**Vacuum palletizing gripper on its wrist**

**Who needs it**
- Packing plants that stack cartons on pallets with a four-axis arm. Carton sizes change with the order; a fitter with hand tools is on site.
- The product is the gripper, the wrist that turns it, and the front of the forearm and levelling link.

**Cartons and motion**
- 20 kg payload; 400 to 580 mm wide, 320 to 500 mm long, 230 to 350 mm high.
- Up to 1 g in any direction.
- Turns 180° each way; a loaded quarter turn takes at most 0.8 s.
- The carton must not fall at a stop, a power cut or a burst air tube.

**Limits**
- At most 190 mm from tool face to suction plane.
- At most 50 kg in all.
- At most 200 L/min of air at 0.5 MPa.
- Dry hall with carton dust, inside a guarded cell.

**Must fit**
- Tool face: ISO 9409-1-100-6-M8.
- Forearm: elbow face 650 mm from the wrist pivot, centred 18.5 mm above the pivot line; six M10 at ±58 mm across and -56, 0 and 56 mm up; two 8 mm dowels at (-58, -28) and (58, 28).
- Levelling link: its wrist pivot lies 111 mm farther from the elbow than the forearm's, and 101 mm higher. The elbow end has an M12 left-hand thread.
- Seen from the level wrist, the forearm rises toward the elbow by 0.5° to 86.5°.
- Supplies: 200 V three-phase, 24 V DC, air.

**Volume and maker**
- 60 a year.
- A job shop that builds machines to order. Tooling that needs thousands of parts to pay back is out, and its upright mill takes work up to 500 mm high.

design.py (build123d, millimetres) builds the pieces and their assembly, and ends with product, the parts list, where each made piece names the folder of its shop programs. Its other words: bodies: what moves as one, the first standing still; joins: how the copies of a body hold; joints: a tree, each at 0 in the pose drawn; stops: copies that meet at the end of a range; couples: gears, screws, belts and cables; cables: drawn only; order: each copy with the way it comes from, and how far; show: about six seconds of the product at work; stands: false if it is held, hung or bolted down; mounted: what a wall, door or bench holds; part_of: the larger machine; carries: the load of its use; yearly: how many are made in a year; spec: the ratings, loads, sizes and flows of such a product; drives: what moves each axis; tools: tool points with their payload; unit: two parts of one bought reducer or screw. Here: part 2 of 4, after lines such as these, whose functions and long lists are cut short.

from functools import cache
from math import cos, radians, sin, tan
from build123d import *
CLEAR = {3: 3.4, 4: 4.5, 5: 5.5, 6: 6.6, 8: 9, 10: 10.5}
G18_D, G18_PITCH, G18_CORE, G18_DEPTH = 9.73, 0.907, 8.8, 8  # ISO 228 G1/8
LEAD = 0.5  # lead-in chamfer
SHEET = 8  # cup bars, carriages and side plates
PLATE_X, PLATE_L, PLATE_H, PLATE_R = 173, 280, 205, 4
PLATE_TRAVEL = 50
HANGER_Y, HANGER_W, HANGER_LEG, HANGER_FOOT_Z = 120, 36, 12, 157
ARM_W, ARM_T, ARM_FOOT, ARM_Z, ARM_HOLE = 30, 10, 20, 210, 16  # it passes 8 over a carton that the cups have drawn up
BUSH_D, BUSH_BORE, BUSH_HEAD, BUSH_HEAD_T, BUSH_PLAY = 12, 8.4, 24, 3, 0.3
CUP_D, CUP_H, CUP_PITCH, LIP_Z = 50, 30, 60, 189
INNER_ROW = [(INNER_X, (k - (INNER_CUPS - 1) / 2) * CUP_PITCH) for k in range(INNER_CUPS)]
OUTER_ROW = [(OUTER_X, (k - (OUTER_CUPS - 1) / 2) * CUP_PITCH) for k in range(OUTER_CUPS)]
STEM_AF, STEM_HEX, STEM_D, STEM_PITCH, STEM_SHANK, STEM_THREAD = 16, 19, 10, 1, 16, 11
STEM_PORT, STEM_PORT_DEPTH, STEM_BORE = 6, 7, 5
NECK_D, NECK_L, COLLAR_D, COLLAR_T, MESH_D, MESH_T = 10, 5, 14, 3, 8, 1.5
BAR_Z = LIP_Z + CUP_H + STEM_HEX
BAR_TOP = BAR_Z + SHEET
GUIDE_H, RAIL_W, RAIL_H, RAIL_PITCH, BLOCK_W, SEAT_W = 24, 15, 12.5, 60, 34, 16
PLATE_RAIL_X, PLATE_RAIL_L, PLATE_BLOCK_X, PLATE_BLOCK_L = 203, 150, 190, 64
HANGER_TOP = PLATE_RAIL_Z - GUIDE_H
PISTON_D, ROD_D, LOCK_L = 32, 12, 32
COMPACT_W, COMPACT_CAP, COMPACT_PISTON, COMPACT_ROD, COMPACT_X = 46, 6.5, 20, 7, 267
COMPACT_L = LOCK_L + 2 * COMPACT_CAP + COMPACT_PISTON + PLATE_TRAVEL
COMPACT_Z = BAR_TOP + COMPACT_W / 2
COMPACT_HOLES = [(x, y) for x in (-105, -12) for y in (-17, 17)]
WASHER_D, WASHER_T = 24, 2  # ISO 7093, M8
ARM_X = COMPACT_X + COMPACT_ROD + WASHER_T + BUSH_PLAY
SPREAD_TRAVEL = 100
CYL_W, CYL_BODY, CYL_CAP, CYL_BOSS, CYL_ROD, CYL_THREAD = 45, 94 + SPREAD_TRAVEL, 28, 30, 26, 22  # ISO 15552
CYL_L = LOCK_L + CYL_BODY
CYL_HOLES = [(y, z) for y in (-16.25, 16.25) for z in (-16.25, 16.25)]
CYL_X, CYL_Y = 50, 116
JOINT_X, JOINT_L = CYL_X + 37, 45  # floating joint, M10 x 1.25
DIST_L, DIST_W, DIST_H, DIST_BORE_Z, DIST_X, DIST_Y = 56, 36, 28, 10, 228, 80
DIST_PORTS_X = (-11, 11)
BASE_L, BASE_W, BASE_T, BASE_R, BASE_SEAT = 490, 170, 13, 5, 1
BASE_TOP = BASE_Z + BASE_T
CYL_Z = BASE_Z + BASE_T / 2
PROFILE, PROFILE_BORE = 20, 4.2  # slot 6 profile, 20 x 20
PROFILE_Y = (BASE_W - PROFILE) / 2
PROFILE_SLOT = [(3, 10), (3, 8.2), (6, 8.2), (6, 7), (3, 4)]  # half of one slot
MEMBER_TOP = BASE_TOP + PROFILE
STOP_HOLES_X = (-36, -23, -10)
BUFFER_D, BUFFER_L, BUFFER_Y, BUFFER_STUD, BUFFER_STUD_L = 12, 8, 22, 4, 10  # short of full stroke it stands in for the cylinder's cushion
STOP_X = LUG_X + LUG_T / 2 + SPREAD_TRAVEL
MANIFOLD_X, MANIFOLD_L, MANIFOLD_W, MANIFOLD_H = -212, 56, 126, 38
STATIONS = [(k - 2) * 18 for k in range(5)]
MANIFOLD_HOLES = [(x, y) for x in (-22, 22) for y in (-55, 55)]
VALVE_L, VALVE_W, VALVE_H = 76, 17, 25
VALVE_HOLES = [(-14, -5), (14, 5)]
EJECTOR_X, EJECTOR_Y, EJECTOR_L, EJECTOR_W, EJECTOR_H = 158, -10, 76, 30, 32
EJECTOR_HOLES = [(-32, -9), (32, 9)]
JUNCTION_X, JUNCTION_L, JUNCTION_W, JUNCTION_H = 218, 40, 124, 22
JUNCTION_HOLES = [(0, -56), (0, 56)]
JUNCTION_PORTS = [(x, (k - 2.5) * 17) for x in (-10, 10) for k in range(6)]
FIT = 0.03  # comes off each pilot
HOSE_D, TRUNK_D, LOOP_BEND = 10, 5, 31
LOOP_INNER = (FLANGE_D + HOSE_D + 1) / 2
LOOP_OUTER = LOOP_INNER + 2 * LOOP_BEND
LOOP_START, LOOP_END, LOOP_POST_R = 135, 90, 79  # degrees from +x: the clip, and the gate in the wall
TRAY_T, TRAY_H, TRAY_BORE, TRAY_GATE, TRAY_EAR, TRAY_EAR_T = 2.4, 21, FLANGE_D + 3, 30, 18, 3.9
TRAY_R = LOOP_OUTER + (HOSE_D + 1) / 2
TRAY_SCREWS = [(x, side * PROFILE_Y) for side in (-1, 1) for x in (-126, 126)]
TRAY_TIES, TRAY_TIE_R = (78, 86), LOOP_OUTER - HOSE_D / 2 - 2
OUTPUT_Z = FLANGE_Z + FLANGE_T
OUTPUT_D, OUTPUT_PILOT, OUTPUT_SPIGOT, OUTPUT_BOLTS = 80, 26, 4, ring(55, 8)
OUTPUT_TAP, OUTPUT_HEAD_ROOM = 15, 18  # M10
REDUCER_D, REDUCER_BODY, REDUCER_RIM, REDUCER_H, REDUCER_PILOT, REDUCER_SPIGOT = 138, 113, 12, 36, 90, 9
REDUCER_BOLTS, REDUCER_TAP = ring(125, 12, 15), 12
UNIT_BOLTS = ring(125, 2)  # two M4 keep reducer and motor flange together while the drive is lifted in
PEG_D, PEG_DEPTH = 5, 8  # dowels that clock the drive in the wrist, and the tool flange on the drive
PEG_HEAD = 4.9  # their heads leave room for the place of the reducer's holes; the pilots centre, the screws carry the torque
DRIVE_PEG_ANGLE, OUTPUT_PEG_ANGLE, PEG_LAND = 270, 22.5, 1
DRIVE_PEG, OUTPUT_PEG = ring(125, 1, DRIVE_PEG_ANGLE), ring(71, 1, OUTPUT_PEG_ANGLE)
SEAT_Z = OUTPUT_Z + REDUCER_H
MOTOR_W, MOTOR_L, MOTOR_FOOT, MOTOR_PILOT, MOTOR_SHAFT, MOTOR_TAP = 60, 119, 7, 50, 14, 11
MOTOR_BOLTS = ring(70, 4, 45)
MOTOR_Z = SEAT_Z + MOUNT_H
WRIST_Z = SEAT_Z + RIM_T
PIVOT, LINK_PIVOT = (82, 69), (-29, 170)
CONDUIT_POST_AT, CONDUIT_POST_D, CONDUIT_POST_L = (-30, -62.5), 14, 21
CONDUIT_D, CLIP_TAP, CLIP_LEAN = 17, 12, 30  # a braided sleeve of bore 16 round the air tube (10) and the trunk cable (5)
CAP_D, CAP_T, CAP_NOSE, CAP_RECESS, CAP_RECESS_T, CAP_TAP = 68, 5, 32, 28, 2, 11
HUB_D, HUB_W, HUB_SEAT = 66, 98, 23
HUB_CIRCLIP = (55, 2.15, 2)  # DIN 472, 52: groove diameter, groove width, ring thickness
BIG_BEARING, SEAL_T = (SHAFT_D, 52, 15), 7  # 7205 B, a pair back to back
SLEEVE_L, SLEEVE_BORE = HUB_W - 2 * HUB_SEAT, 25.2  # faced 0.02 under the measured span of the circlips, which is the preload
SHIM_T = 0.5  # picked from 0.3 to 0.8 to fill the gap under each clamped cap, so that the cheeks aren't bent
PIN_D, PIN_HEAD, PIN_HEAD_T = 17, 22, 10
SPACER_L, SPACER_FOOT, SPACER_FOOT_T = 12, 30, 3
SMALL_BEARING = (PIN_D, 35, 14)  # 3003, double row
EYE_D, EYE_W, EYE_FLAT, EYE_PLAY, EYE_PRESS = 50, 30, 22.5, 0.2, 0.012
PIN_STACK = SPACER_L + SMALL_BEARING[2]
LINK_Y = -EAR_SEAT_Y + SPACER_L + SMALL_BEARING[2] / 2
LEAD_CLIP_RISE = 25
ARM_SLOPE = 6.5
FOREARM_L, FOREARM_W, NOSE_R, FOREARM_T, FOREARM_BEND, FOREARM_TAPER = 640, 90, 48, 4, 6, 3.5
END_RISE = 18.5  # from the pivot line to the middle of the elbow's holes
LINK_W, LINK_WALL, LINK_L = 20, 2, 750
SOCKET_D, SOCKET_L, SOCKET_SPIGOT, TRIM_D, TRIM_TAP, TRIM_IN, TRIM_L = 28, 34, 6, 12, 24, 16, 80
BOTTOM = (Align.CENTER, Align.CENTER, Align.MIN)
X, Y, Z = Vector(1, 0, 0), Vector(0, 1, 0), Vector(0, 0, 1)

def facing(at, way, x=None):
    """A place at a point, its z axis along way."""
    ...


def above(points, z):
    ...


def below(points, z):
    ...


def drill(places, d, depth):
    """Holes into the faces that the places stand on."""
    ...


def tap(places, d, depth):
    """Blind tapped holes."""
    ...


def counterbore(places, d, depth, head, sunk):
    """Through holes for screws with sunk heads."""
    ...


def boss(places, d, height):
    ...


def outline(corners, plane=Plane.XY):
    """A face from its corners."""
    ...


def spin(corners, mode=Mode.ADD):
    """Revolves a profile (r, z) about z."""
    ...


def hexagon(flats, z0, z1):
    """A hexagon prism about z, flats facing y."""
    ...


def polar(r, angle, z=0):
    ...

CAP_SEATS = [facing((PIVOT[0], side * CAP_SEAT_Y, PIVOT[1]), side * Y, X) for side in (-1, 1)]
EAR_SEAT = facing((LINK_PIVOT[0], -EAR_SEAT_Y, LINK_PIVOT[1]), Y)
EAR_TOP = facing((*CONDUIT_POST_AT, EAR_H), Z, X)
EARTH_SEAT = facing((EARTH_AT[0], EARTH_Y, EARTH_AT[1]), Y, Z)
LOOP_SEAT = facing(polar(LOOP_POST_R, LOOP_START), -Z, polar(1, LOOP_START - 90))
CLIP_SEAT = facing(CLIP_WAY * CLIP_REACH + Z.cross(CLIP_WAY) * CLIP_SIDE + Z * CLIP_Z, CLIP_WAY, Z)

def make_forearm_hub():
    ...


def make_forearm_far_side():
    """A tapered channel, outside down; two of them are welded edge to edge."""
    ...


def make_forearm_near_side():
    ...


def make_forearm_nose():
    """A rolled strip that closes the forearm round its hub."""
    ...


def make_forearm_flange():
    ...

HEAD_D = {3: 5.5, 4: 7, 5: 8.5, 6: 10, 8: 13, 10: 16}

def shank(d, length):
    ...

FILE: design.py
@cache
def button_screw(length):
    """ISO 7380, M6"""
    with BuildPart() as screw:
        with BuildSketch(Plane.XZ):
            with BuildLine():
                Polyline((5.25, 0.5), (5.25, 0), (3, 0), (3, 0.6 - length), (2.4, -length), (0, -length), (0, 3.3), (2.4, 3.3))
                RadiusArc((2.4, 3.3), (5.25, 0.5), 5.6)
            make_face()
        revolve(axis=Axis.Z)
        add(hexagon(4, 1.2, 3.3), mode=Mode.SUBTRACT)
    return screw.part


@cache
def set_screw(d, length):
    """ISO 4026"""
    with BuildPart() as screw:
        spin([(0, 0), (d / 2, 0), *shank(d, length)])
        add(hexagon(d / 2, -d / 2, 0), mode=Mode.SUBTRACT)
    return screw.part


@cache
def thin_nut(d=10):
    """ISO 4035, M10 and M12"""
    flats, height = d + 6, d / 2
    with BuildPart() as nut:
        spin([(d / 2, 0), (flats / 2, 0), (0.58 * flats, 1), (0.58 * flats, height - 1), (flats / 2, height), (d / 2, height)])
        add(hexagon(flats, 0, height), mode=Mode.INTERSECT)
    return nut.part


def make_turnbuckle_screw():
    """Along z: right-hand end, hexagon, left-hand end."""
    with BuildPart() as screw:
        spin([(0, 0), (TRIM_D / 2, 0, 1), (TRIM_D / 2, TRIM_L, 1), (0, TRIM_L)])
        add(hexagon(17, TRIM_L / 2 - 5, TRIM_L / 2 + 5))
    return screw.part


@cache
def plain_ring(bore, d, width, ease=0.3):
    """A bearing's ring, a seal or a washer, standing on z = 0."""
    with BuildPart() as part:
        spin([(bore / 2, 0), (d / 2, 0, ease), (d / 2, width, ease), (bore / 2, width)])
    return part.part


def bearing_rings(bore, d, width, shoulder, gap):
    """Outer and inner ring of a sealed ball bearing."""
    return plain_ring(shoulder + gap, d, width), plain_ring(bore, shoulder, width, 0.1)


def circlip(d, _, thickness):
    """DIN 472, as it lies in its groove; it hangs from z = 0, the face that the bearing meets."""
    with BuildPart() as clip:
        with BuildSketch():
            Circle(d / 2)
            with Locations((0.6, 0)):
                Circle(0.43 * d, mode=Mode.SUBTRACT)
            Rectangle(d, 11, align=(Align.MIN, Align.CENTER), mode=Mode.SUBTRACT)
        extrude(amount=-thickness)
    return clip.part


def dowel(d, length):
    """ISO 2338"""
    with BuildPart() as pin:
        spin([(0, 0), (d / 2, 0, d / 10), (d / 2, length, d / 10), (0, length)])
    return pin.part


def diamond_pin(shank_l, head_l):
    """Origin where the head leaves the shank. It is pressed in with x toward the pilot, so that its two lands only clock the reducer."""
    r, land, point = (PEG_HEAD - 0.01) / 2, PEG_LAND / 2, 0.35 * PEG_D
    with BuildPart() as pin:
        spin([(0, 0), (r, 0), (r, head_l, LEAD), (0, head_l)])
        extrude(outline([(point, 0), (land, r), (-land, r), (-point, 0), (-land, -r), (land, -r)]), head_l, mode=Mode.INTERSECT)
        spin([(0, 0), (PEG_D / 2, 0), (PEG_D / 2, -shank_l, LEAD), (0, -shank_l)])
    return pin.part


O_RING, O_RING_GROOVE = (96, 2), (2.8, 1.6)


def o_ring(bore, cord):
    with BuildPart() as seal:
        Torus((bore + cord) / 2, cord / 2)
    return seal.part


def make_slot_nut():
    """M5, for slot 6; origin on the face that bears under the lips."""
    with BuildPart() as nut:
        extrude(outline([(-5.7, 0), (5.7, 0), (5.7, 1.1), (2.9, 3.9), (-2.9, 3.9), (-5.7, 1.1)], Plane.YZ), 6, both=True)
        with Locations((0, 0, -1.4)):
            Box(12, 5.8, 1.4, align=BOTTOM)
        drill(above([(0, 0)], 4), 5, 6)
    return nut.part


# ---------------------------------------------------------------- bought units: tool drive

KEY_W, KEY_L, KEY_Z, SHAFT_OUT = 5, 16, -26, 30  # DIN 6885 key, heights from the motor's face
SHAFT_TAP, BRAKE_Z, ENCODER_Z = 12.5, 68, 95  # the shaft's M5 centre hole; where brake and encoder begin
MOTOR_LEADS = [((x, MOTOR_W / 2 + 3, MOTOR_L - 12), Y) for x in (10, -10)]  # encoder; power and brake
OUTPUT_RACE = [(40, 7), (44, 7), (44, 17), (40, 17)]  # the cross-roller bearing


def make_motor_case():
    """Origin on its mounting face, shaft down: flange, stator, brake and the encoder's cap."""
    with BuildPart() as case:
        with BuildSketch() as flange:
            Rectangle(MOTOR_W, MOTOR_W)
            chamfer(flange.vertices(), 3.5)
        extrude(amount=MOTOR_FOOT)
        with BuildSketch() as stator:
            Rectangle(MOTOR_W, MOTOR_W)
            chamfer(stator.vertices(), 17)
        extrude(amount=BRAKE_Z)
        boss(above([(0, 0)], BRAKE_Z), MOTOR_W - 2, ENCODER_Z - BRAKE_Z)
        boss(above([(0, 0)], ENCODER_Z), MOTOR_W - 4, MOTOR_L - ENCODER_Z)
        boss(below([(0, 0)], 0), MOTOR_PILOT - FIT, 3)
        boss([facing(at, -way) for at, way in MOTOR_LEADS], 13, 12)
        stator_bore = [(7.05, -3), (7.05, 11.95), (16.5, 11.95), (16.5, 60.05), (5.05, 60.05)]
        brake_room = [(5.05, BRAKE_Z + 3.8), (24, BRAKE_Z + 3.8), (24, BRAKE_Z + 7.2), (5.05, BRAKE_Z + 7.2)]
        encoder_room = [(5.05, ENCODER_Z + 4), (21, ENCODER_Z + 4), (21, MOTOR_L - 6)]
        spin([(0, -3), *stator_bore, *brake_room, *encoder_room, (0, MOTOR_L - 6)], Mode.SUBTRACT)
        drill(above(MOTOR_BOLTS, MOTOR_FOOT), CLEAR[5], MOTOR_FOOT)
    return case.part


def make_motor_rotor():
    """Keyed shaft, magnets, brake disc and encoder disc."""
    magnets = [(16, 12), (16, 60), (5, 60)]
    brake = [(5, BRAKE_Z + 4), (23, BRAKE_Z + 4), (23, BRAKE_Z + 7), (5, BRAKE_Z + 7)]
    disc = [(5, ENCODER_Z + 9), (18, ENCODER_Z + 9), (18, ENCODER_Z + 11), (0, ENCODER_Z + 11)]
    with BuildPart() as rotor:
        spin([(0, -SHAFT_OUT), (MOTOR_SHAFT / 2, -SHAFT_OUT, LEAD), (MOTOR_SHAFT / 2, 12), *magnets, *brake, *disc])
        drill(below([(0, 0)], -SHAFT_OUT), 5, SHAFT_TAP)
        with Locations((MOTOR_SHAFT / 2 - 0.5, 0, KEY_Z)):
            Box(KEY_W, KEY_W, KEY_L, align=BOTTOM)
    return rotor.part


def make_reducer_case():
    """Circular spline and outer ring of the cross-roller bearing; heights from the output face."""
    rim, top, pilot = REDUCER_H - REDUCER_RIM, REDUCER_H + REDUCER_SPIGOT, (REDUCER_PILOT - FIT) / 2
    race = [(r + 0.05, z + (0.05 if z > 10 else -0.05)) for r, z in reversed(OUTPUT_RACE)]
    with BuildPart() as case:
        flange = [(REDUCER_D / 2, rim, LEAD), (REDUCER_D / 2, REDUCER_H, LEAD)]
        outside = [(REDUCER_BODY / 2, 2, 1), (REDUCER_BODY / 2, rim), *flange, (pilot, REDUCER_H), (pilot, top, LEAD)]
        spin([(40.05, 2), *outside, (40.3, top), (40.3, 32), (43, 32), (43, 22), (40.05, 22), *race])
        with Locations((0, 0, REDUCER_H - O_RING_GROOVE[1])):
            add(plain_ring(O_RING[0] - 0.4, O_RING[0] - 0.4 + 2 * O_RING_GROOVE[0], 3, 0.1), mode=Mode.SUBTRACT)
        drill(above(REDUCER_BOLTS, REDUCER_H), CLEAR[6], REDUCER_RIM)
        drill(above(UNIT_BOLTS, REDUCER_H), CLEAR[4], REDUCER_RIM)
        drill(above(DRIVE_PEG, REDUCER_H), PEG_D + FIT, REDUCER_RIM)
    return case.part


def make_reducer_output():
    """Output flange, inner ring and the flexspline's cup."""
    with BuildPart() as output:
        cup = [(40, 44), (39.2, 44), (39.2, 21), (0, 21)]
        spin([(OUTPUT_PILOT / 2, 0, LEAD), (OUTPUT_D / 2, 0, LEAD), *OUTPUT_RACE, *cup, (0, 5), (OUTPUT_PILOT / 2, 5)])
        drill(below(OUTPUT_BOLTS, 0), 10, OUTPUT_TAP)
        drill(below(OUTPUT_PEG, 0), PEG_D + FIT, PEG_DEPTH)
    return output.part


CAM_Z, SHAFT_END = 32, MOTOR_Z - SHAFT_OUT - OUTPUT_Z


def make_wave_generator():
    """The floor of its bore is screwed against the shaft's end, which sets its depth in the flexspline and takes the thrust both ways."""
    top = MOTOR_Z - OUTPUT_Z - 5
    with BuildPart() as cam:
        bore = [(MOTOR_SHAFT / 2, top, LEAD), (MOTOR_SHAFT / 2, SHAFT_END), (CLEAR[5] / 2, SHAFT_END), (CLEAR[5] / 2, CAM_Z)]
        spin([(39.1, CAM_Z, LEAD), (39.1, 44, LEAD), (13, 44), (13, top), *bore])
        with Locations((MOTOR_SHAFT / 2 - 0.2, 0, SHAFT_END + 2)):
            Box(KEY_W, KEY_W + 0.02, top, align=BOTTOM, mode=Mode.SUBTRACT)
    return cam.part


def make_connector():
    """A round plug in its coupling, along z."""
    with BuildPart() as plug:
        spin([(0, -28), (5, -28), (8, -20), (8, -6), (10.5, -6, 1), (10.5, 6, 1), (8.5, 6), (8.5, 20), (5, 28), (0, 28)])
        drill(above([(0, 0)], 28) + below([(0, 0)], -28), 7.5, 5)
    return plug.part


CLIP_H, CLIP_FOOT, LEADS_D = 20, 3, 12


def make_clip(bore, lean=0):
    """Origin on its foot; what it holds runs along x and rises by lean. The screw is driven through the hole in its bow."""
    bow = facing((0, 0, CLIP_H), X.rotate(Axis.Y, -lean))
    with BuildPart() as clip:
        Box(14, bore, CLIP_H - 4, align=BOTTOM)
        boss([bow * Pos(Z=-6)], bore + 6, 12)
        drill([bow * Pos(Z=20)], bore, 40)
        drill(above([(0, 0)], 2 * CLIP_H), 9, 2 * CLIP_H - CLIP_FOOT)
        drill(above([(0, 0)], CLIP_FOOT), CLEAR[5], CLIP_FOOT)
    return clip.part


CLAMP_T, CLAMP_EYE = 2.6, (0, -10, 5)


def make_cable_clamp():
    """Origin under its screw; the cable runs along x."""
    with BuildPart() as clamp:
        with Locations((0, -3, 0)):
            Box(10, 16, CLAMP_T, align=BOTTOM)
        boss([facing(CLAMP_EYE, X) * Pos(Z=-5)], 9, 10)
        drill([facing(CLAMP_EYE, X) * Pos(Z=5)], TRUNK_D, 10)
        drill(above([(0, 0)], CLAMP_T), CLEAR[5], CLAMP_T)
    return clamp.part


LUG_SHEET, LUG_BARREL = 1, facing((6.5, 0, 2.2), X.rotate(Axis.Y, -30))


def make_earth_lug():
    with BuildPart() as lug:
        with BuildSketch():
            Circle(4.5)
            Rectangle(8, 4, align=(Align.MIN, Align.CENTER))
            Circle(2.65, mode=Mode.SUBTRACT)
        extrude(amount=LUG_SHEET)
        boss([LUG_BARREL], 4.4, 8)
        drill([LUG_BARREL * Pos(Z=8)], 3, 5)
    return lug.part


# ---------------------------------------------------------------- bought units: guides and cylinders


RAIL_SUNK, BLOCK_TAP = 5.3, 4  # the blocks' threads are M4 x 4, as on SHS15V and SHS15LV


def rail_section(grow=0.0):
    """A size 15 rail that hangs from z = 0, with its two raceways."""
    w, low = RAIL_W / 2 + grow, -RAIL_H
    side = [(w, 0), (w, low + 6 - grow), (w - 1.5, low + 5 - grow), (w - 1.5, low + 3.5 + grow), (w, low + 2.5 + grow), (w, low - grow)]
    return outline(side + [(-u, v) for u, v in reversed(side)], Plane.YZ)


def rail(length, holes):
    with BuildPart() as part:
        extrude(rail_section(), length / 2, both=True)
        counterbore(below(holes, -RAIL_H), 4, RAIL_H, HEAD_D[4] + 0.5, RAIL_SUNK)
    return part.part


def block(length, holes):
    """Origin on the face that its rail hangs from."""
    with BuildPart() as part:
        with Locations((0, 0, -GUIDE_H)):
            Box(length - 16, BLOCK_W, GUIDE_H - 4.5, align=BOTTOM)
        with Locations((0, 0, 0.5 - GUIDE_H)):
            Box(length, BLOCK_W - 1, GUIDE_H - 5, align=BOTTOM)  # end caps with wipers
        extrude(rail_section(0.03), length, both=True, mode=Mode.SUBTRACT)
        tap(below(holes, -GUIDE_H), 4, BLOCK_TAP)
    return part.part


CYL_TAPS = [facing((x, y, z), way) for x, way in ((0, X), (-CYL_L, -X)) for y, z in CYL_HOLES]
CYL_PORTS = [facing((x, CYL_W / 2, 0), Y, X) for x in (-LOCK_L - CYL_CAP / 2, CYL_CAP / 2 - CYL_L)]
COMPACT_PORTS = [facing((x, -COMPACT_W / 2, 0), -Y, X) for x in (-LOCK_L - COMPACT_CAP - 3, COMPACT_CAP + 3 - COMPACT_L)]
REED_L, REED_H, GROOVE_W, GROOVE_DEPTH, CYL_GROOVE_Z, COMPACT_GROOVE_Z = 24, 6, 4, 2.5, 6, 13
PISTON_L, CYL_BARREL = 24, 42
CYL_FRONT = LOCK_L + (CYL_BODY - SPREAD_TRAVEL - PISTON_L) / 2  # from the front face to the bore
COMPACT_FRONT = LOCK_L + COMPACT_CAP
CYL_REEDS = [facing((-CYL_FRONT - PISTON_L / 2 - x, CYL_BARREL / 2 - GROOVE_DEPTH, z), Y, X) for x, z in ((0, CYL_GROOVE_Z), (SPREAD_TRAVEL, -CYL_GROOVE_Z))]
COMPACT_REEDS = [
    facing((-COMPACT_FRONT - COMPACT_PISTON / 2 - x, COMPACT_W / 2 - GROOVE_DEPTH, z), Y, X) for x, z in ((0, -COMPACT_GROOVE_Z), (PLATE_TRAVEL, COMPACT_GROOVE_Z))
]


def make_spread_barrel():
    """Origin on the front face of its lock, the rod along +x."""
    with BuildPart() as barrel:
        with BuildSketch(Plane.YZ):
            RectangleRounded(CYL_BARREL, CYL_BARREL, 5)
            with PolarLocations(CYL_BARREL / 2, 4), Locations((0, -CYL_GROOVE_Z), (0, CYL_GROOVE_Z)):
                Rectangle(2 * GROOVE_DEPTH, GROOVE_W, mode=Mode.SUBTRACT)
        extrude(amount=-CYL_L)
        for front, length in ((0, LOCK_L - 1), (-LOCK_L, CYL_CAP), (CYL_CAP - CYL_L, CYL_CAP)):
            with BuildSketch(Plane.YZ.offset(front)):
                RectangleRounded(CYL_W, CYL_W, 3)
            extrude(amount=-length)
        boss([facing((0, 0, 0), X)], CYL_BOSS - 0.1, 18)
        boss([facing((-CYL_L, 0, 0), -X)], CYL_BOSS - 0.1, 4)
        drill([facing((-CYL_FRONT, 0, 0), X)], PISTON_D, SPREAD_TRAVEL + PISTON_L)
        drill([facing((18, 0, 0), X)], ROD_D + 0.06, 18 + CYL_FRONT)
        drill(CYL_TAPS, 6, 16)
        drill(CYL_PORTS, G18_D, G18_DEPTH)
        drill(CYL_PORTS, 4, 12)
        drill([facing((-LOCK_L - CYL_CAP / 2, 12, 0), X)], 3, CYL_BODY - CYL_CAP)
    return barrel.part


def make_spread_rod():
    """Drawn in, along z from the cylinder's front face."""
    back = -CYL_FRONT - SPREAD_TRAVEL
    with BuildPart() as rod:
        end = [(0, CYL_ROD + CYL_THREAD), (5, CYL_ROD + CYL_THREAD, 0.8), (5, CYL_ROD), (ROD_D / 2, CYL_ROD)]
        spin([*end, (ROD_D / 2, back), (PISTON_D / 2 - 0.03, back), (PISTON_D / 2 - 0.03, back - PISTON_L), (0, back - PISTON_L)])
    return rod.part


def make_floating_joint():
    """Socket at z = 0, stud beyond its body."""
    with BuildPart() as joint:
        spin([(0, 14), (5, 14), (5, 0), (7, 0), (7, 18), (12, 18, 2), (12, JOINT_L, 1), (5, JOINT_L), (5, JOINT_L + 22, 0.8), (0, JOINT_L + 22)])
        add(hexagon(14, 0, 12))
        drill(below([(0, 0)], 0), 10, 14)
    return joint.part


def make_stop_buffer():
    """Origin on its seat: a polyurethane pad, bonded to the head of a steel stud."""
    with BuildPart() as buffer:
        spin([(0, BUFFER_L), (BUFFER_D / 2, BUFFER_L, LEAD), (BUFFER_D / 2, 0), (BUFFER_STUD / 2, 0), *shank(BUFFER_STUD, BUFFER_STUD_L)])
    return buffer.part


def make_plate_barrel():
    """Origin on the front face of its lock, the rod along +x."""
    with BuildPart() as barrel:
        with BuildSketch(Plane.YZ):
            RectangleRounded(COMPACT_W, COMPACT_W, 4)
        extrude(amount=-LOCK_L)
        with BuildSketch(Plane.YZ.offset(-LOCK_L)):
            RectangleRounded(COMPACT_W, COMPACT_W, 2)
            with Locations((COMPACT_W / 2, -COMPACT_GROOVE_Z), (COMPACT_W / 2, COMPACT_GROOVE_Z)):
                Rectangle(2 * GROOVE_DEPTH, GROOVE_W, mode=Mode.SUBTRACT)
        extrude(amount=LOCK_L - COMPACT_L)
        drill([facing((-COMPACT_FRONT, 0, 0), X)], PISTON_D, PLATE_TRAVEL + COMPACT_PISTON)
        drill([facing((0, 0, 0), X)], ROD_D + 0.06, COMPACT_FRONT)
        drill(below(COMPACT_HOLES, -COMPACT_W / 2), 5, 10)
        drill(COMPACT_PORTS, G18_D, 6.5)
        drill(COMPACT_PORTS, 4, 8)
    return barrel.part


def make_plate_rod():
    back = -COMPACT_FRONT - PLATE_TRAVEL
    with BuildPart() as rod:
        piston = [(PISTON_D / 2 - 0.03, back), (PISTON_D / 2 - 0.03, back - COMPACT_PISTON), (0, back - COMPACT_PISTON)]
        spin([(0, COMPACT_ROD), (ROD_D / 2, COMPACT_ROD, 0.3), (ROD_D / 2, back), *piston])
        drill(above([(0, 0)], COMPACT_ROD), 8, 14)
    return rod.part


def make_reed_switch():
    """Origin on the floor of the barrel's groove; the lead leaves along x.

    It slides along the groove, and its own screw clamps it: at the spread stop's setting, or where the plate meets the carton.
    """
    with BuildPart() as switch:
        Box(REED_L, GROOVE_W, REED_H, align=BOTTOM)
        boss(above([(3 - REED_L / 2, 0)], REED_H), 3, 0.6)
        add(Pos(3 - REED_L / 2) * hexagon(1.5, REED_H - 1, REED_H + 1), mode=Mode.SUBTRACT)
    return switch.part


# ---------------------------------------------------------------- bought units: air and signals


def make_cup():
    """Bellows of one and a half folds, from the top of its neck. The neck is 5 % under the stem and 10 % too long, and seals."""
    lip, bore, neck = CUP_D / 2, 0.95 * NECK_D / 2, -1.1 * NECK_L
    with BuildPart() as cup:
        with BuildSketch(Plane.XZ):
            with BuildLine():
                Polyline((10, neck), (bore, neck), (bore, 0), (10, 0), (10, -2))
                Spline((10, -2), (18, -5), (23.5, -12), (20, -17.5), (15, -20.5))
                Spline((15, -20.5), (20.5, -24.5), (lip, 0.8 - CUP_H))
                Polyline((lip, 0.8 - CUP_H), (lip, -CUP_H), (lip - 1.5, -CUP_H))
                Spline((lip - 1.5, -CUP_H), (19, -26), (12, -20.5))
                Spline((12, -20.5), (18.5, -16), (21.3, -12), (17, -7.3), (10, neck))
            make_face()
        revolve(axis=Axis.Z)
    return cup.part


def make_mesh():
    with BuildPart() as mesh:
        Cylinder((MESH_D + 0.09) / 2, MESH_T - 0.5, align=BOTTOM)
        with GridLocations(2, 2, 2, 2):
            Box(1.5, 1.5, 2 * MESH_T, mode=Mode.SUBTRACT)
    return mesh.part


def make_blank():
    with BuildPart() as plug:
        neck = CLEAR[STEM_D] / 2
        spin([(0, -1.5), (7, -1.5, LEAD), (7, 0), (neck, 0), (neck, SHEET), (neck + 0.6, SHEET), (neck - 1, SHEET + 3), (0, SHEET + 3)])
        drill(above([(0, 0)], SHEET + 3), 7, SHEET + 3)
    return plug.part


REACH, TEE_Z, ELBOW_Z, FORK = 20, 11, 16, 7.5  # push-in fittings
STRAIGHT = [((0, 0, REACH), Z)]
ELBOW = [((REACH, 0, ELBOW_Z), X)]
BRANCH_TEE = [((-REACH, 0, TEE_Z), -X), ((REACH, 0, TEE_Z), X)]
RUN_TEE = [((REACH, 0, TEE_Z), X), ((0, 0, TEE_Z + REACH), Z)]
UNION_TEE = [((-REACH, 0, 0), -X), ((REACH, 0, 0), X), ((0, 0, REACH), Z)]
UNION_Y = [((-REACH, 0, 0), -X), ((REACH, 0, -FORK), X), ((REACH, 0, FORK), X)]
FILTER_L = 56
FILTER = [((-FILTER_L / 2, 0, 0), -X), ((FILTER_L / 2, 0, 0), X)]


def push_in(mouths, tube, thread=None, knob=False):
    """A push-in fitting with its release collars; with a thread, the origin is on its seat."""
    places = [facing(at, way) for at, way in mouths]
    middle = (places[-1] * Pos(Z=-REACH)).position
    with BuildPart() as fitting:
        boss([place * Pos(Z=-REACH) for place in places], tube + 5, REACH - 4)
        boss([place * Pos(Z=-4) for place in places], tube + 2, 2)
        boss([place * Pos(Z=-2) for place in places], tube + 6, 2)
        if mouths is not STRAIGHT:
            with Locations(middle * (mouths is not UNION_Y)):
                Box(tube + 6, tube + 6, tube + 6 + 2 * FORK * (mouths is UNION_Y))
        if thread:
            add(hexagon(max(12, round(thread) + 4), 0, 6))
            boss(above([(0, 0)], 0), 10, ELBOW_Z + 16 * knob - 2)
            boss(below([(0, 0)], 0), thread, 5)
            drill(below([(0, 0)], -5), thread - 2.5, middle.Z + 6)
        if mouths is UNION_Y:
            drill(above([(0, 0)], FORK), tube - 2.4, 2 * FORK)
        drill(places, tube - 2.2, REACH + 1)
        drill(places, tube + 0.1, 12)
    return fitting.part


BANJO_H, BANJO_THREAD = TEE_Z + 6, 5


def make_banjo_tee():
    """Origin on its seat. A row's tees are piped as one string, sprung in between its end tees, and then bolted down."""
    places = [facing(at, way) for at, way in BRANCH_TEE]
    with BuildPart() as fitting:
        Cylinder(6.5, BANJO_H, align=BOTTOM)
        boss([place * Pos(Z=-REACH) for place in places], 11, REACH - 4)
        boss([place * Pos(Z=-4) for place in places], 8, 2)
        boss([place * Pos(Z=-2) for place in places], 12, 2)
        drill(above([(0, 0)], BANJO_H), STEM_PORT + 0.1, BANJO_H)
        drill(above([(0, 0)], TEE_Z + 3), 10, 6)
        drill(places, 3.8, REACH)
        drill(places, 6.1, 12)
    return fitting.part


def make_banjo_bolt():
    """Origin on the tee's seat."""
    with BuildPart() as bolt:
        spin([(0, BANJO_H + 4), (5.5, BANJO_H + 4, LEAD), (5.5, BANJO_H), (STEM_PORT / 2, BANJO_H), *shank(STEM_PORT, BANJO_THREAD)])
        add(hexagon(4, BANJO_H + 1, BANJO_H + 4), mode=Mode.SUBTRACT)
        drill(below([(0, 0)], -BANJO_THREAD), 3, BANJO_THREAD + TEE_Z + 2)
        drill([facing((STEM_PORT, 0, TEE_Z), X)], 2.5, 2 * STEM_PORT)
    return bolt.part


def make_filter():
    with BuildPart() as body:
        boss([facing((-FILTER_L / 2, 0, 0), X)], 15, FILTER_L)
        boss([facing((-16, 0, 0), X)], 20, 32)
        drill([facing(*FILTER[1])], 10.1, FILTER_L)
    return body.part

def make_port_plug():
    with BuildPart() as plug:
        spin([(0, 3), (7, 3, LEAD), (7, 0), (G18_D / 2, 0), (G18_D / 2, -5), (0, -5)])
        add(hexagon(5, -1, 3), mode=Mode.SUBTRACT)
    return plug.part


SWITCH_H = 30


def make_vacuum_switch():
    with BuildPart() as switch:
        boss(below([(0, 0)], 0), G18_D, 5)
        add(hexagon(14, 0, 6))
        with Locations((0, 0, 6)):
            Box(26, 26, SWITCH_H - 6, align=BOTTOM)
        drill(below([(0, 0)], -5), 3, 12)
    return switch.part


# Outlets: clamp, left vacuum, blow-off, right vacuum and spread; then the second port of clamp and spread
OUTLETS = [facing((-MANIFOLD_L / 2, y, 28), -X, Z) for y in STATIONS] + [facing((-MANIFOLD_L / 2, y, 10), -X, Z) for y in STATIONS[::4]]
INLET, GAUGE_PORT = (facing((13, side * MANIFOLD_W / 2, 31), side * Y, X) for side in (1, -1))
VALVE_SOCKETS = above([(1, 54), (-12, 54)], MANIFOLD_H)  # bus in, bus out
EXHAUST = facing((0, -54, MANIFOLD_H), Z)
VALVE_SCREWS = [(x, y + at) for at in STATIONS for x, y in VALVE_HOLES]


def make_manifold():
    with BuildPart() as manifold:
        Box(MANIFOLD_L, MANIFOLD_W, MANIFOLD_H, align=BOTTOM)
        drill([*OUTLETS, INLET, GAUGE_PORT, EXHAUST], G18_D, G18_DEPTH)
        drill(VALVE_SOCKETS, 8, 8)
        drill(above(VALVE_SCREWS, MANIFOLD_H), 3, 7)
        drill(above(MANIFOLD_HOLES, MANIFOLD_H), CLEAR[4], MANIFOLD_H)
    return manifold.part


def make_valve(coils=2):
    """A spool between two solenoids, or one solenoid and a spring."""
    with BuildPart() as valve:
        Box(VALVE_L / 2, VALVE_W, VALVE_H, align=BOTTOM)
        with Locations(*[(side * VALVE_L / 4, 0, 3) for side in (-1, 1)[:coils]]):
            Box(VALVE_L / 2, VALVE_W - 2, VALVE_H - 6, align=BOTTOM)
        drill(above(VALVE_HOLES, VALVE_H), CLEAR[3], VALVE_H)
    return valve.part


def silencer(neck, length):
    with BuildPart() as part:
        spin([(0, -5), (G18_D / 2, -5), (G18_D / 2, 0), (6.5, 0), (6.5, neck), (11, neck, 1), (11, length, 2), (0, length)])
        drill(below([(0, 0)], -5), 6, length)
    return part.part


DUMP_L, PRESSURE_L = 52, 38
DUMP_PORT = Pos(Z=DUMP_L)


def make_dump_valve():
    """A sleeve valve on a long nipple."""
    with BuildPart() as valve:
        sleeve = [(7, 23), (11, 23, 1), (11, 45, 1), (8, 45)]
        spin([(3, -5), (G18_D / 2, -5), (G18_D / 2, 0), (7, 0), *sleeve, (8, DUMP_L), (3, DUMP_L)])
        drill([DUMP_PORT], G18_D, G18_DEPTH)
    return valve.part


def make_pressure_switch():
    with BuildPart() as switch:
        spin([(0, -5), (G18_D / 2, -5), (G18_D / 2, 0), (6, 0), (6, 6), (8, 6), (8, PRESSURE_L - 6, 1), (3, PRESSURE_L - 6), (3, PRESSURE_L), (0, PRESSURE_L)])
        add(hexagon(14, 0, 6))
        drill(below([(0, 0)], -5), 3, 12)
    return switch.part


EJECTOR_PORTS = [facing((x, 0, EJECTOR_H), Z, X) for x in (-18, 14)]  # air, vacuum
EJECTOR_EXHAUST = facing((EJECTOR_L / 2, 0, EJECTOR_H / 2), X)


def make_ejector():
    with BuildPart() as ejector:
        Box(EJECTOR_L, EJECTOR_W, EJECTOR_H, align=BOTTOM)
        chamfer(ejector.edges().filter_by(Axis.Z), 1.5)
        drill([*EJECTOR_PORTS, EJECTOR_EXHAUST], G18_D, G18_DEPTH)
        drill(EJECTOR_PORTS, 6, EJECTOR_H / 2)
        drill([EJECTOR_EXHAUST], 6, 60)
        drill(above(EJECTOR_HOLES, EJECTOR_H), CLEAR[4], EJECTOR_H)
    return ejector.part


def make_junction_block():
    with BuildPart() as junction:
        with BuildSketch():
            RectangleRounded(JUNCTION_L, JUNCTION_W, 4)
        extrude(amount=JUNCTION_H)
        drill(above(JUNCTION_PORTS, JUNCTION_H), 8, 8)
        drill(above(JUNCTION_HOLES, JUNCTION_H), CLEAR[4], JUNCTION_H)
    return junction.part


CORD_PLUG_L = 26


def make_cord_plug():
    with BuildPart() as plug:
        spin([(0, -6), (4, -6), (4, 0), (5.5, 0, LEAD), (5.5, 8, LEAD), (4.5, 8), (4.5, 18), (3.2, CORD_PLUG_L), (0, CORD_PLUG_L)])
    return plug.part


# ---------------------------------------------------------------- places

HEADS = [Rot(Z=180), Location()]  # left, right


def both(*places):
    """The places of a head's copies, first on the left head and then on the right."""
    return [head * place for head in HEADS for place in places]


def within(parent, places):
    return [parent * place for place in places]


ALONG = X.rotate(Axis.Y, -ARM_SLOPE)  # toward the elbow
WRIST = Pos(Z=WRIST_Z)
FOREARM = WRIST * Pos(PIVOT[0], 0, PIVOT[1]) * Rot(Y=-ARM_SLOPE)
LINK = WRIST * Pos(LINK_PIVOT[0], LINK_Y, LINK_PIVOT[1]) * Rot(Y=-ARM_SLOPE)
SHIMS = within(WRIST, CAP_SEATS)
CAPS = [shim * Pos(Z=SHIM_T) for shim in SHIMS]
HUB_ENDS = [FOREARM * facing((0, side * SLEEVE_L / 2, 0), side * Y) for side in (-1, 1)]
PIN_SEAT = WRIST * EAR_SEAT
LINK_END = LINK * facing((EYE_FLAT + LINK_L, 0, 0), X)
CONDUIT_POSTS = [WRIST * EAR_TOP, WRIST * LOOP_SEAT]
CLIPS = [CONDUIT_POSTS[0] * Pos(Z=CONDUIT_POST_L), WRIST * CLIP_SEAT, CONDUIT_POSTS[1] * Pos(Z=CONDUIT_POST_L)]
LEAD_CLIP = facing(PIN_SEAT.position + Y * (PIN_STACK + PIN_HEAD_T), Y, X.rotate(Axis.Y, -LEAD_CLIP_RISE))  # on the pivot's axis
OUTPUT, MOUNT, MOTOR = Pos(Z=OUTPUT_Z), Pos(Z=SEAT_Z), Pos(Z=MOTOR_Z)

MANIFOLD = Pos(MANIFOLD_X, 0, BASE_TOP)
EJECTORS = [Pos(side * EJECTOR_X, EJECTOR_Y, BASE_TOP) * Rot(Z=90) for side in (-1, 1)]
JUNCTION = Pos(JUNCTION_X, 0, BASE_TOP)
CORD_PLUGS = [*within(JUNCTION, above(JUNCTION_PORTS, JUNCTION_H)), *within(MANIFOLD, VALVE_SOCKETS)]
CHECK_VALVE = MANIFOLD * INLET * DUMP_PORT
STOP = Pos(STOP_X, BASE_W / 2, BASE_TOP + PROFILE / 2)
CYLINDER = Pos(CYL_X, CYL_Y, CYL_Z)
ROD = CYLINDER * facing((0, 0, 0), X)
BRACKETS = [CYLINDER, CYLINDER * Pos(-CYL_L) * Rot(Y=180)]
SPREAD_REEDS = [head * CYLINDER * seat * Rot(Z=turn) for head, turn in zip(HEADS, (180, 0)) for seat in CYL_REEDS]
COMPACT = Pos(COMPACT_X, 0, COMPACT_Z)
PLATE_REEDS = both(*within(COMPACT, COMPACT_REEDS))
PLATE = facing((PLATE_X + SHEET, 0, 0), -X, -Y)
HANGERS = [Pos(PLATE_BLOCK_X, y, HANGER_TOP) for y in (-HANGER_Y, HANGER_Y)]
DISTRIBUTORS = [Pos(DIST_X, -DIST_Y, BAR_TOP) * Rot(Z=180), Pos(DIST_X, DIST_Y, BAR_TOP)]

# Cup rows in the order left inner, left outer, right inner, right outer; the right bar's front outer seat is blanked
ROWS = [within(head, above(row, BAR_Z)) for head in HEADS for row in (INNER_ROW, OUTER_ROW)]
BLANK_SEAT = ROWS[3].pop(0)
STEMS = [seat for row in ROWS for seat in row]
ON_STEM = Pos(Z=STEM_SHANK)
ROW_TEES = [[seat * ON_STEM * Rot(Z=-90 if seat is row[-1] else 90) for seat in row] for row in ROWS]
BRANCH_TEES = [tee for row in ROW_TEES for tee in row[1:-1]]
END_TEES = [tee for row in ROW_TEES for tee in (row[0], row[-1])]

DIST_OUTLETS = both(*[facing((DIST_X + x, side * (DIST_Y + DIST_W / 2), BAR_TOP + DIST_BORE_Z), side * Y) for side in (-1, 1) for x in DIST_PORTS_X])
DIST_INLETS = both(*[facing((DIST_X + DIST_L / 2, side * DIST_Y, BAR_TOP + DIST_BORE_Z), X) for side in (-1, 1)])
DIST_PLUGS = both(*[facing((DIST_X - DIST_L / 2, side * DIST_Y, BAR_TOP + DIST_BORE_Z), -X) for side in (-1, 1)])
VACUUM_SWITCHES = both(Pos(DIST_X, DIST_Y, BAR_TOP + DIST_H))
BLOW_ELBOWS = both(Pos(DIST_X, -DIST_Y, BAR_TOP + DIST_H))
PLATE_CONTROLS = both(COMPACT * COMPACT_PORTS[0], COMPACT * COMPACT_PORTS[1] * Rot(Z=25))
SPREAD_CONTROLS = [place * Rot(Z=turn) for place, turn in zip(both(*within(CYLINDER, CYL_PORTS)), (0, 0, 180, 180))]
REGULATOR = MANIFOLD * OUTLETS[0] * Rot(Z=-90)
VALVE_OUTLETS = within(MANIFOLD, OUTLETS[1:])
VALVES = [MANIFOLD * Pos(0, y, MANIFOLD_H) for y in STATIONS]
TRUNK_CLAMP = Pos(175, PROFILE_Y, MEMBER_TOP) * Rot(Z=180)
EARTH = WRIST * EARTH_SEAT
AIR_ELBOWS = [ejector * EJECTOR_PORTS[0] * Rot(Z=turn) for ejector, turn in zip(EJECTORS, (180, -40))]
VACUUM_ELBOWS = [ejector * EJECTOR_PORTS[1] for ejector in EJECTORS]

# Fittings that hang in their tubes and leads, which alone carry them


def hanging(at, run, branch):
    """A place with its x axis along run and its z axis toward branch."""
    run = Vector(run).normalized()
    return facing(at, Vector(branch) - run * run.dot(Vector(branch)), run)


TEES = [
    hanging((-362, -180, 202), (10, 0, 0), (2, -1, -3)),  # clamp, closing
    hanging((-412, -162, 212), (10, 3, -2), (0, 3, -3)),  # clamp, opening
    hanging((-310, 0, 352), (-10, 0, -4), (0, 3, -2)),  # blow-off
    hanging((-255, 168, 378), (10, -2, -0.5), (0, 0, 1)),  # spread, out
    hanging((-290, 120, 325), (4, 10, 0), (-1, 0, -1)),  # spread, in
]
WYES = [hanging((-425, 0, 312), (-4, -1, -7), (0, 1, 0)), hanging((388, 0, 368), (6, 0, -10), (0, 1, 0))]
FILTERS = [hanging((-258, 92, 414), (-10, 0, 1), (0, 0, 1)), hanging((222, 96, 412), (10, 0, 1), (0, 0, 1))]
CONNECTORS = [facing((100, -36, 572), (8, 0, 4)), facing((152, -69, 572), (30, 0, 17))]
TIES = [facing((22, -60, 679), (10, 0.5, -0.6)), facing((70, -55, 667), (10, 1, -4.5))]


# ---------------------------------------------------------------- tubes and cables


def ends(body, places, mouths, depth=0):
    """Where lines plug in: for each place its mouths, each as (body, point at this depth, direction out of it)."""
    bodies = [body] * len(places) if isinstance(body, str) else [side for side in body for _ in range(len(places) // 2)]
    seats = [facing(at, way) * Pos(Z=-depth) for at, way in mouths]
    return [[(b, (place * seat).position, Plane(place * seat).z_dir) for seat in seats] for b, place in zip(bodies, places)]


def single(body, places, mouth):
    return [found for found, in ends(body, places, mouth)]


def line(d, finish, start, end, near=(), far=()):
    """From one mouth to another, through points that move with the first (near) and with the second (far)."""
    stops = [start[:2], *[(start[0], Vector(p)) for p in near], *[(end[0], Vector(p)) for p in far], end[:2]]
    chords = [(b[1] - a[1]).normalized() for a, b in zip(stops, stops[1:])]
    ways = [start[2], *[(a + b).normalized() for a, b in zip(chords, chords[1:])], -end[2]]
    return {"d": d, "finish": finish, "through": [[body, list(at), list(way)] for (body, at), way in zip(stops, ways)]}


def tube(d, *way):
    return line(d, "white plastic", *way)


def cable(d, *way):
    return line(d, "black rubber", *way)


ON_HEADS = ("left head", "right head")
outlet = single("frame", [REGULATOR], ELBOW) + single("frame", VALVE_OUTLETS, STRAIGHT)
tee, wye, strainer = ends("frame", TEES, UNION_TEE, 3), ends("frame", WYES, UNION_Y, 3), ends("frame", FILTERS, FILTER, 3)
air, vacuum, spread_port = (single("frame", places, ELBOW) for places in (AIR_ELBOWS, VACUUM_ELBOWS, SPREAD_CONTROLS))
plate_port, blow = (single(ON_HEADS, places, ELBOW) for places in (PLATE_CONTROLS, BLOW_ELBOWS))
inlet, branch = (single(ON_HEADS, places, STRAIGHT) for places in (DIST_INLETS, DIST_OUTLETS))
row_end = single(ON_HEADS, END_TEES, RUN_TEE[1:])
supply = single("frame", [CHECK_VALVE], ELBOW)[0]
pressure = single("frame", [MANIFOLD * GAUGE_PORT], [((0, 0, PRESSURE_L), Z)])[0]
socket = single("frame", CORD_PLUGS, [((0, 0, CORD_PLUG_L), Z)])
REED_LEAD = [((REED_L / 2, 0, REED_H - 1.6), X)]
spread_reed, plate_reed = single("frame", SPREAD_REEDS, REED_LEAD), single(ON_HEADS, PLATE_REEDS, REED_LEAD)
gauge = single(ON_HEADS, VACUUM_SWITCHES, [((13, 0, SWITCH_H - 8), X)])
motor_lead = ends("wrist", [MOTOR], MOTOR_LEADS)[0]
clamped = ends("frame", [TRUNK_CLAMP], [(CLAMP_EYE, X), (CLAMP_EYE, -X)])[0]
held = [ends("wrist", [LEAD_CLIP], [((0, y, CLIP_H + z), way) for way in (-X, X)])[0] for y, z in ((0, 3.5), (0, -2.5), (4, 1.5))]
earth = single("wrist", [EARTH * LUG_BARREL], [((0, 0, 8), Z)])[0]
connector = ends("link", CONNECTORS, [((0, 0, -28), -Z), ((0, 0, 28), Z)], 3)
hose_end, trunk_end = ends("wrist", CLIPS[1:2], [((-12, y, CLIP_H + z), -X) for y, z in ((-2.6, 0), (5.2, 0))])[0]
arm_end = ends("link", [LINK * Pos(EYE_FLAT + LINK_L)], [((0, y, z), -X) for y, z in ((0, 36), (-13, 26), (14, 18), (13, 4))])[0]
CONDUIT_WAY = [
    arm_end[0],
    ("link", (545, -37, 694), (-10, 0, -1.2)),
    ("link", (400, -36, 675), (-10, 0, -2.2)),
    ("link", (250, -36, 642), (-10, 0, -1.2)),
    ("link", (155, -42, 637), (-10, -1.5, 1.2)),
    *single("wrist", TIES[::-1], [((0, 0, 0), -Z)]),
    *single("wrist", CLIPS[:1], [((0, 0, CLIP_H), -X.rotate(Axis.Y, -CLIP_LEAN))]),
    ("wrist", (-74, -58, 596), (-3, 0.6, -10)),
    *single("wrist", CLIPS[1:2], [((-12, 0, CLIP_H), -X)]),
]


def rolling_loop(d, finish, start, in_clip, height, end, near, far):
    """From the conduit through the clip under the wrist, round the tray at this height above its floor, and out through the gate."""
    z, middle = MEMBER_TOP + TRAY_T + height, (LOOP_INNER + LOOP_OUTER) / 2
    clip = single("wrist", CLIPS[2:], [((0, 0, CLIP_H + in_clip), X)])[0]
    inner = [("wrist", polar(LOOP_INNER, angle, z), polar(1, angle - 90)) for angle in (90, 45, 0)]
    turn = [("wrist", X * middle + polar(LOOP_BEND, angle, z), polar(1, angle + 90)) for angle in (225, 270, 315, 360)]
    outer = [("frame", polar(LOOP_OUTER, angle, z), polar(1, angle + 90)) for angle in (40, 65, LOOP_END)]
    down = line(d, finish, start, (*clip[:2], -clip[2]), near)["through"]
    out = line(d, finish, outer[-1], end, far)["through"]
    return {"d": d, "finish": finish, "through": down + [[body, list(at), list(way)] for body, at, way in inner + turn + outer[:-1]] + out}


def tie(body, place, wide, high):
    """A cable tie round the place's z axis."""
    turns = [(Plane(place * Rot(Z=90 * k)), high if k % 2 else wide) for k in range(5)]
    return {"d": 3, "finish": "white plastic", "through": [[body, list(t.origin + t.x_dir * r), list(t.y_dir)] for t, r in turns]}


def tray_tie(angle):
    """Holds tube and trunk against the tray's wall, through a hole in its floor."""
    inner, outer, low, high = TRAY_TIE_R, TRAY_R + TRAY_T + 1.8, MEMBER_TOP - 1.8, MEMBER_TOP + TRAY_H + 1.8
    out, bend = polar(1, angle), 1.5
    sides = [((inner, low + bend), (inner, high - bend), Z), ((inner + bend, high), (outer - bend, high), out)]
    sides += [((outer, high - bend), (outer, low + bend), -Z), ((outer - bend, low), (inner + bend, low), -out)]
    stops = [["frame", list(polar(r, angle, z)), list(way)] for *both_ends, way in sides for r, z in both_ends]
    return {"d": 3, "finish": "white plastic", "through": stops + stops[:1]}


def in_slot(side, height):
    """The way of a switch's cable along the inner slot of a cross member."""
    return [(x, side * (PROFILE_Y - 5.8), BASE_TOP + PROFILE / 2 + height) for x in (-BASE_L / 2 - 10, -BASE_L / 2, BASE_L / 2, BASE_L / 2 + 10)]


CABLE_TIES = [
    *[tie("wrist", place, CONDUIT_D / 2 + 2, CONDUIT_D / 2 + 2) for place in TIES],
    tie("link", LINK * facing((225, -12, 0), X, Y), 37, 37),
    *[tie("link", LINK * facing((x, 0, 17), X, Y), 23, 34) for x in (500, 640)],
    *[tray_tie(angle) for angle in TRAY_TIES],
]

WRAP = [(21, 28, 62), (26, 62, 98), (31, 98, 134), (37, 134, 172)]
TAPED = [tube(d, *single("link", CONNECTORS[1:], [((0, 0, z0), Z)]), *single("link", CONNECTORS[1:], [((0, 0, z1), -Z)])) for d, z0, z1 in WRAP]


def toward(body, own, other):
    """The mouth of a cup's tee that faces its neighbour."""
    way = (other.position - own.position).normalized()
    return body, own.position + Z * TEE_Z + way * REACH, way


# Each row of cups is one line: short tubes from tee to tee
ROW_TUBES = [
    tube(6, toward(ON_HEADS[k // 2], a, b), toward(ON_HEADS[k // 2], b, a)) for k, row in enumerate(ROW_TEES) for a, b in zip(row, row[1:])
]
CABLES = [
    {"d": CONDUIT_D, "finish": "#2b2226 plastic", "through": [[body, list(at), list(way)] for body, at, way in CONDUIT_WAY]},
    # Air supply, and the 24 V trunk taped on top of it; the bus goes on from the manifold to the junction block
    rolling_loop(HOSE_D, "white plastic", hose_end, 2.6, HOSE_D / 2 + 0.1, supply, [(-85, -41, 401), (-85, 14, 378)], []),
    rolling_loop(TRUNK_D, "black rubber", trunk_end, -5.2, HOSE_D + TRUNK_D / 2 + 0.2, socket[12], [(-87, -35, 409), (-92, 0, 391)], [(-70, 128, 391), (-150, 112, 398), (-197, 71, 425)]),
    cable(5, socket[13], clamped[0], [(-224, 74, 423), (-200, 112, 405), (-130, 150, 385), (0, 152, 368), (90, 125, 366), (138, 92, 366)]),
    cable(5, clamped[1], socket[5], [(206, 85, 372), (224, 84, 401), (217, 60, 414)]),
    # Motor: encoder lead, power and brake lead, and earth wire go through the clip on the link's pin, and on along the link in a slack bow
    cable(5, motor_lead[0], held[0][0], [(4, 65, 557), (-19, 73, 586), (-54, 42, 582), (-47, 11, 584)]),
    cable(7, motor_lead[1], held[1][0], [(-21, 55, 553), (-45, 58, 565), (-63, 34, 572), (-51, 5, 580)]),
    line(3, "#7fae2a plastic", earth, held[2][0], [(-26, 92, 522), (-28, 59, 541), (-47, 11, 557)]),
    cable(5, held[0][1], connector[0][0], [], [(21, 11, 585), (57, -28, 556)]),
    cable(7, held[1][1], connector[1][0], [], [(20, 5, 599), (42, -3, 595), (87, -60, 556)]),
    cable(5, connector[0][1], arm_end[2], [(166, -14, 607), (225, 22, 655), (272, -15, 678), (215, -63, 686), (163, -15, 672), (215, 30, 672), (310, 5, 666), (430, -22, 662), (560, -24, 676)]),
    cable(7, connector[1][1], arm_end[1], [(240, -69, 622), (301, -66, 651), (351, -62, 665), (430, -55, 673), (560, -52, 685)]),
    line(3, "#7fae2a plastic", held[2][1], arm_end[3], [], [(67, -10, 584), (136, -20, 632), (200, -14, 621), (460, -23, 651)]),
    # From the valves: clamp (two ports), blow-off, spread (two ports) and both ejectors
    tube(8, outlet[0], tee[0][0], [(-274, -96, 367), (-341, -121, 360), (-417, -129, 310), (-454, -153, 254), (-428, -179, 217)]),
    tube(8, outlet[5], tee[1][0], [(-325, -38, 337), (-413, -59, 304), (-475, -116, 258), (-464, -161, 229)]),
    tube(8, outlet[2], tee[2][0]),
    tube(8, outlet[4], tee[3][0], [(-314, 59, 373), (-331, 128, 380), (-303, 166, 381)]),
    tube(8, outlet[6], tee[4][0], [(-297, 56, 338)]),
    tube(8, outlet[1], air[0], [(-296, -28, 372), (-308, -72, 374), (-268, -122, 376), (-205, -132, 381), (-165, -92, 387)]),
    tube(8, outlet[3], air[1], [(-296, 26, 376), (-304, 72, 388), (-262, 138, 388), (-180, 164, 376), (-40, 160, 364), (70, 152, 364), (150, 118, 372), (184, 60, 378), (186, 18, 386)]),
    # Vacuum: ejector, filter, union Y and both distributors of each head
    tube(10, vacuum[0], strainer[0][0], [(-166, 60, 393), (-195, 87, 406)]),
    tube(10, strainer[0][1], wye[0][0], [(-324, 81, 413), (-381, 28, 376)]),
    tube(10, wye[0][1], inlet[1], [(-449, -21, 273), (-424, -46, 125)], [(-406, -153, 166), (-370, -100, 251)]),
    tube(10, wye[0][2], inlet[0], [(-464, 0, 264)], [(-452, 16, 147), (-404, 142, 192)]),
    tube(10, vacuum[1], strainer[1][0], [(161, 69, 388)]),
    tube(10, strainer[1][1], wye[1][0], [(296, 86, 420), (345, 30, 417)]),
    tube(10, wye[1][2], inlet[3], [(406, 17, 323)], [(408, 66, 215), (376, 112, 218)]),
    tube(10, wye[1][1], inlet[2], [(399, 5, 327)], [(383, 17, 207), (362, -59, 203)]),
    # Clamp, teed to both plate cylinders
    tube(8, tee[0][2], plate_port[0], [(-341, -191, 134), (-333, -166, 97), (-341, -119, 83)], [(-376, -40, 146), (-352, 23, 242)]),
    tube(8, tee[1][2], plate_port[1], [(-415, -112, 196), (-372, -90, 268)], [(-346, 27, 335), (-262, 76, 307)]),
    tube(8, tee[0][1], plate_port[2], [(-302, -181, 218), (-235, -177, 288), (-127, -164, 318), (23, -160, 302), (151, -162, 313), (235, -135, 338)], [(315, -89, 315), (315, -51, 282)]),
    tube(8, tee[1][1], plate_port[3], [(-345, -148, 227), (-278, -163, 275), (-165, -156, 281), (-31, -151, 275), (187, -160, 299), (238, -145, 305)], [(323, -99, 323), (283, -31, 306)]),
    # Blow-off, teed to both heads
    tube(8, tee[2][1], blow[0], [(-372, 8, 332)], [(-406, 57, 292), (-345, 112, 272)]),
    tube(8, tee[2][2], blow[1], [(-291, 94, 302), (-210, 182, 306), (8, 206, 314), (198, 159, 310), (316, 120, 288)], [(351, 53, 179), (364, -40, 181), (348, -83, 213), (308, -95, 284)]),
    # Spread, teed to both long cylinders
    tube(8, tee[3][1], spread_port[3]),
    tube(8, tee[3][2], spread_port[1], [(-270, 150, 424), (-320, 90, 405), (-345, 0, 388), (-325, -95, 362), (-220, -152, 346), (-90, -160, 344), (20, -158, 347), (95, -155, 337)]),
    tube(8, tee[4][1], spread_port[2], [(-252, 176, 317), (-160, 189, 317), (-80, 161, 329)]),
    tube(8, tee[4][2], spread_port[0], [(-362, 101, 292), (-366, -9, 350), (-320, -105, 348), (-200, -152, 335), (-89, -155, 333)]),
    # Both ends of each cup row
    tube(6, branch[0], row_end[0], [(-209, 162, 277), (-162, 186, 329), (-111, 180, 328)]),
    tube(6, branch[1], row_end[2], [(-235, 173, 280), (-197, 205, 328), (-158, 211, 324)]),
    tube(6, branch[2], row_end[1], [(-209, -164, 276), (-162, -186, 334), (-117, -183, 330)]),
    tube(6, branch[3], row_end[3], [(-243, -162, 292), (-226, -189, 333), (-193, -203, 346), (-155, -210, 328)]),
    tube(6, branch[4], row_end[4], [(210, -166, 275), (167, -193, 326), (117, -186, 325)]),
    tube(6, branch[5], row_end[6], [(232, -168, 281), (191, -186, 321), (146, -166, 331)]),
    tube(6, branch[6], row_end[5], [(208, 162, 277), (161, 181, 331), (115, 179, 326)]),
    tube(6, branch[7], row_end[7], [(236, 169, 278), (202, 214, 329), (160, 223, 326)]),
    # The switches' cables
    cable(3, spread_reed[0], socket[0], [(62, -141, 341), (120, -144, 349), (172, -117, 378), (200, -69, 407)]),
    cable(3, spread_reed[1], socket[1], [(150, -143, 321), (172, -146, 320), (190, -146, 345), (192, -112, 390), (196, -46, 414)]),
    cable(3, spread_reed[2], socket[3], [(-8, 144, 346), (45, 145, 350), (140, 103, 385), (192, 36, 410)]),
    cable(3, spread_reed[3], socket[4], [(-95, 142, 328), (-50, 146, 348), (70, 142, 358), (146, 108, 390), (196, 50, 412)]),
    cable(3, plate_reed[2], socket[2], [(257, 29, 263), (311, -17, 357)], [(291, 14, 432), (234, -9, 419)]),
    cable(3, plate_reed[3], socket[8], [(225, 27, 292), (290, 28, 343)], [(280, 4, 412), (244, -6, 414)]),
    cable(3, gauge[1], socket[9], [(280, 74, 309), (305, 50, 365)], [(282, 26, 418), (244, 12, 418)]),
    cable(3, pressure, socket[6], [(-212, -120, 369), (-257, -112, 367), (-274, -87, 356), *in_slot(-1, -1.55), (270, -78, 362), (262, -54, 404), (238, -44, 408)]),
    cable(3, gauge[0], socket[7], [(-278, -87, 296), (-292, -79, 327)], [(-273, -58, 345), *in_slot(-1, 1.55), (272, -52, 357), (249, -41, 408), (238, -28, 410)]),
    cable(3, plate_reed[0], socket[10], [(-262, -27, 262), (-296, -11, 301)], [(-286, 56, 328), *in_slot(1, -1.55), (274, 66, 370), (259, 41, 406), (238, 28, 409)]),
    cable(3, plate_reed[1], socket[11], [(-225, -27, 292), (-273, -16, 310)], [(-274, 52, 340), *in_slot(1, 1.55), (274, 52, 364), (256, 53, 399), (238, 44, 406)]),
    *ROW_TUBES,
    *TAPED,
    *CABLE_TIES,
]

# ---------------------------------------------------------------- assembly

if __name__ == "__main__":

    def at(places, piece):
        return [place * piece for place in places]

    wrist_outer, wrist_inner = bearing_rings(*BIG_BEARING, 33.6, 0.6)
    link_outer, link_inner = bearing_rings(*SMALL_BEARING, 22.8, 0.5)
    link_bearing = PIN_SEAT * Pos(Z=SPACER_L)
    washer = plain_ring(8.4, WASHER_D, WASHER_T)
    flow_control = push_in(ELBOW, 8, G18_D, knob=True)
    straight_8, elbow_8 = push_in(STRAIGHT, 8, G18_D), push_in(ELBOW, 8, G18_D)
    bush = Pos(ARM_X + ARM_T + BUSH_PLAY, 0, COMPACT_Z) * facing((0, 0, 0), X)
    lips = PROFILE / 2 - PROFILE_SLOT[1][1]
    stop_seats = both(*[STOP * facing((x, 0, 0), Y, X) for x in STOP_HOLES_X])
    on_members = [*above(TRAY_SCREWS, MEMBER_TOP), TRUNK_CLAMP, *stop_seats]

    assembly = Compound(
        children=[
            FOREARM * facing((0, -FOREARM_W / 2, 0), Y, X) * make_forearm_near_side(),  # Forearm near side-1
            FOREARM * facing((0, FOREARM_W / 2, 0), -Y, X) * make_forearm_far_side(),  # Forearm far side-1
            FOREARM * facing((0, 0, 0), Y, X) * make_forearm_nose(),  # Forearm nose-1
            FOREARM * facing((0, 0, 0), Y, X) * make_forearm_hub(),  # Forearm hub-1
            FOREARM * facing((FOREARM_L, 0, END_RISE), X, Y) * make_forearm_flange(),  # Forearm flange-1
            *at(HUB_ENDS, circlip(*HUB_CIRCLIP)),  # Hub circlip
            *at(HUB_ENDS, wrist_outer),  # Wrist outer ring
            *at(HUB_ENDS, wrist_inner),  # Wrist inner ring
            *at([end * Pos(Z=HUB_SEAT - SEAL_T) for end in HUB_ENDS], plain_ring(CAP_NOSE - 0.8, BIG_BEARING[1] + 0.3, SEAL_T)),  # Wrist seal
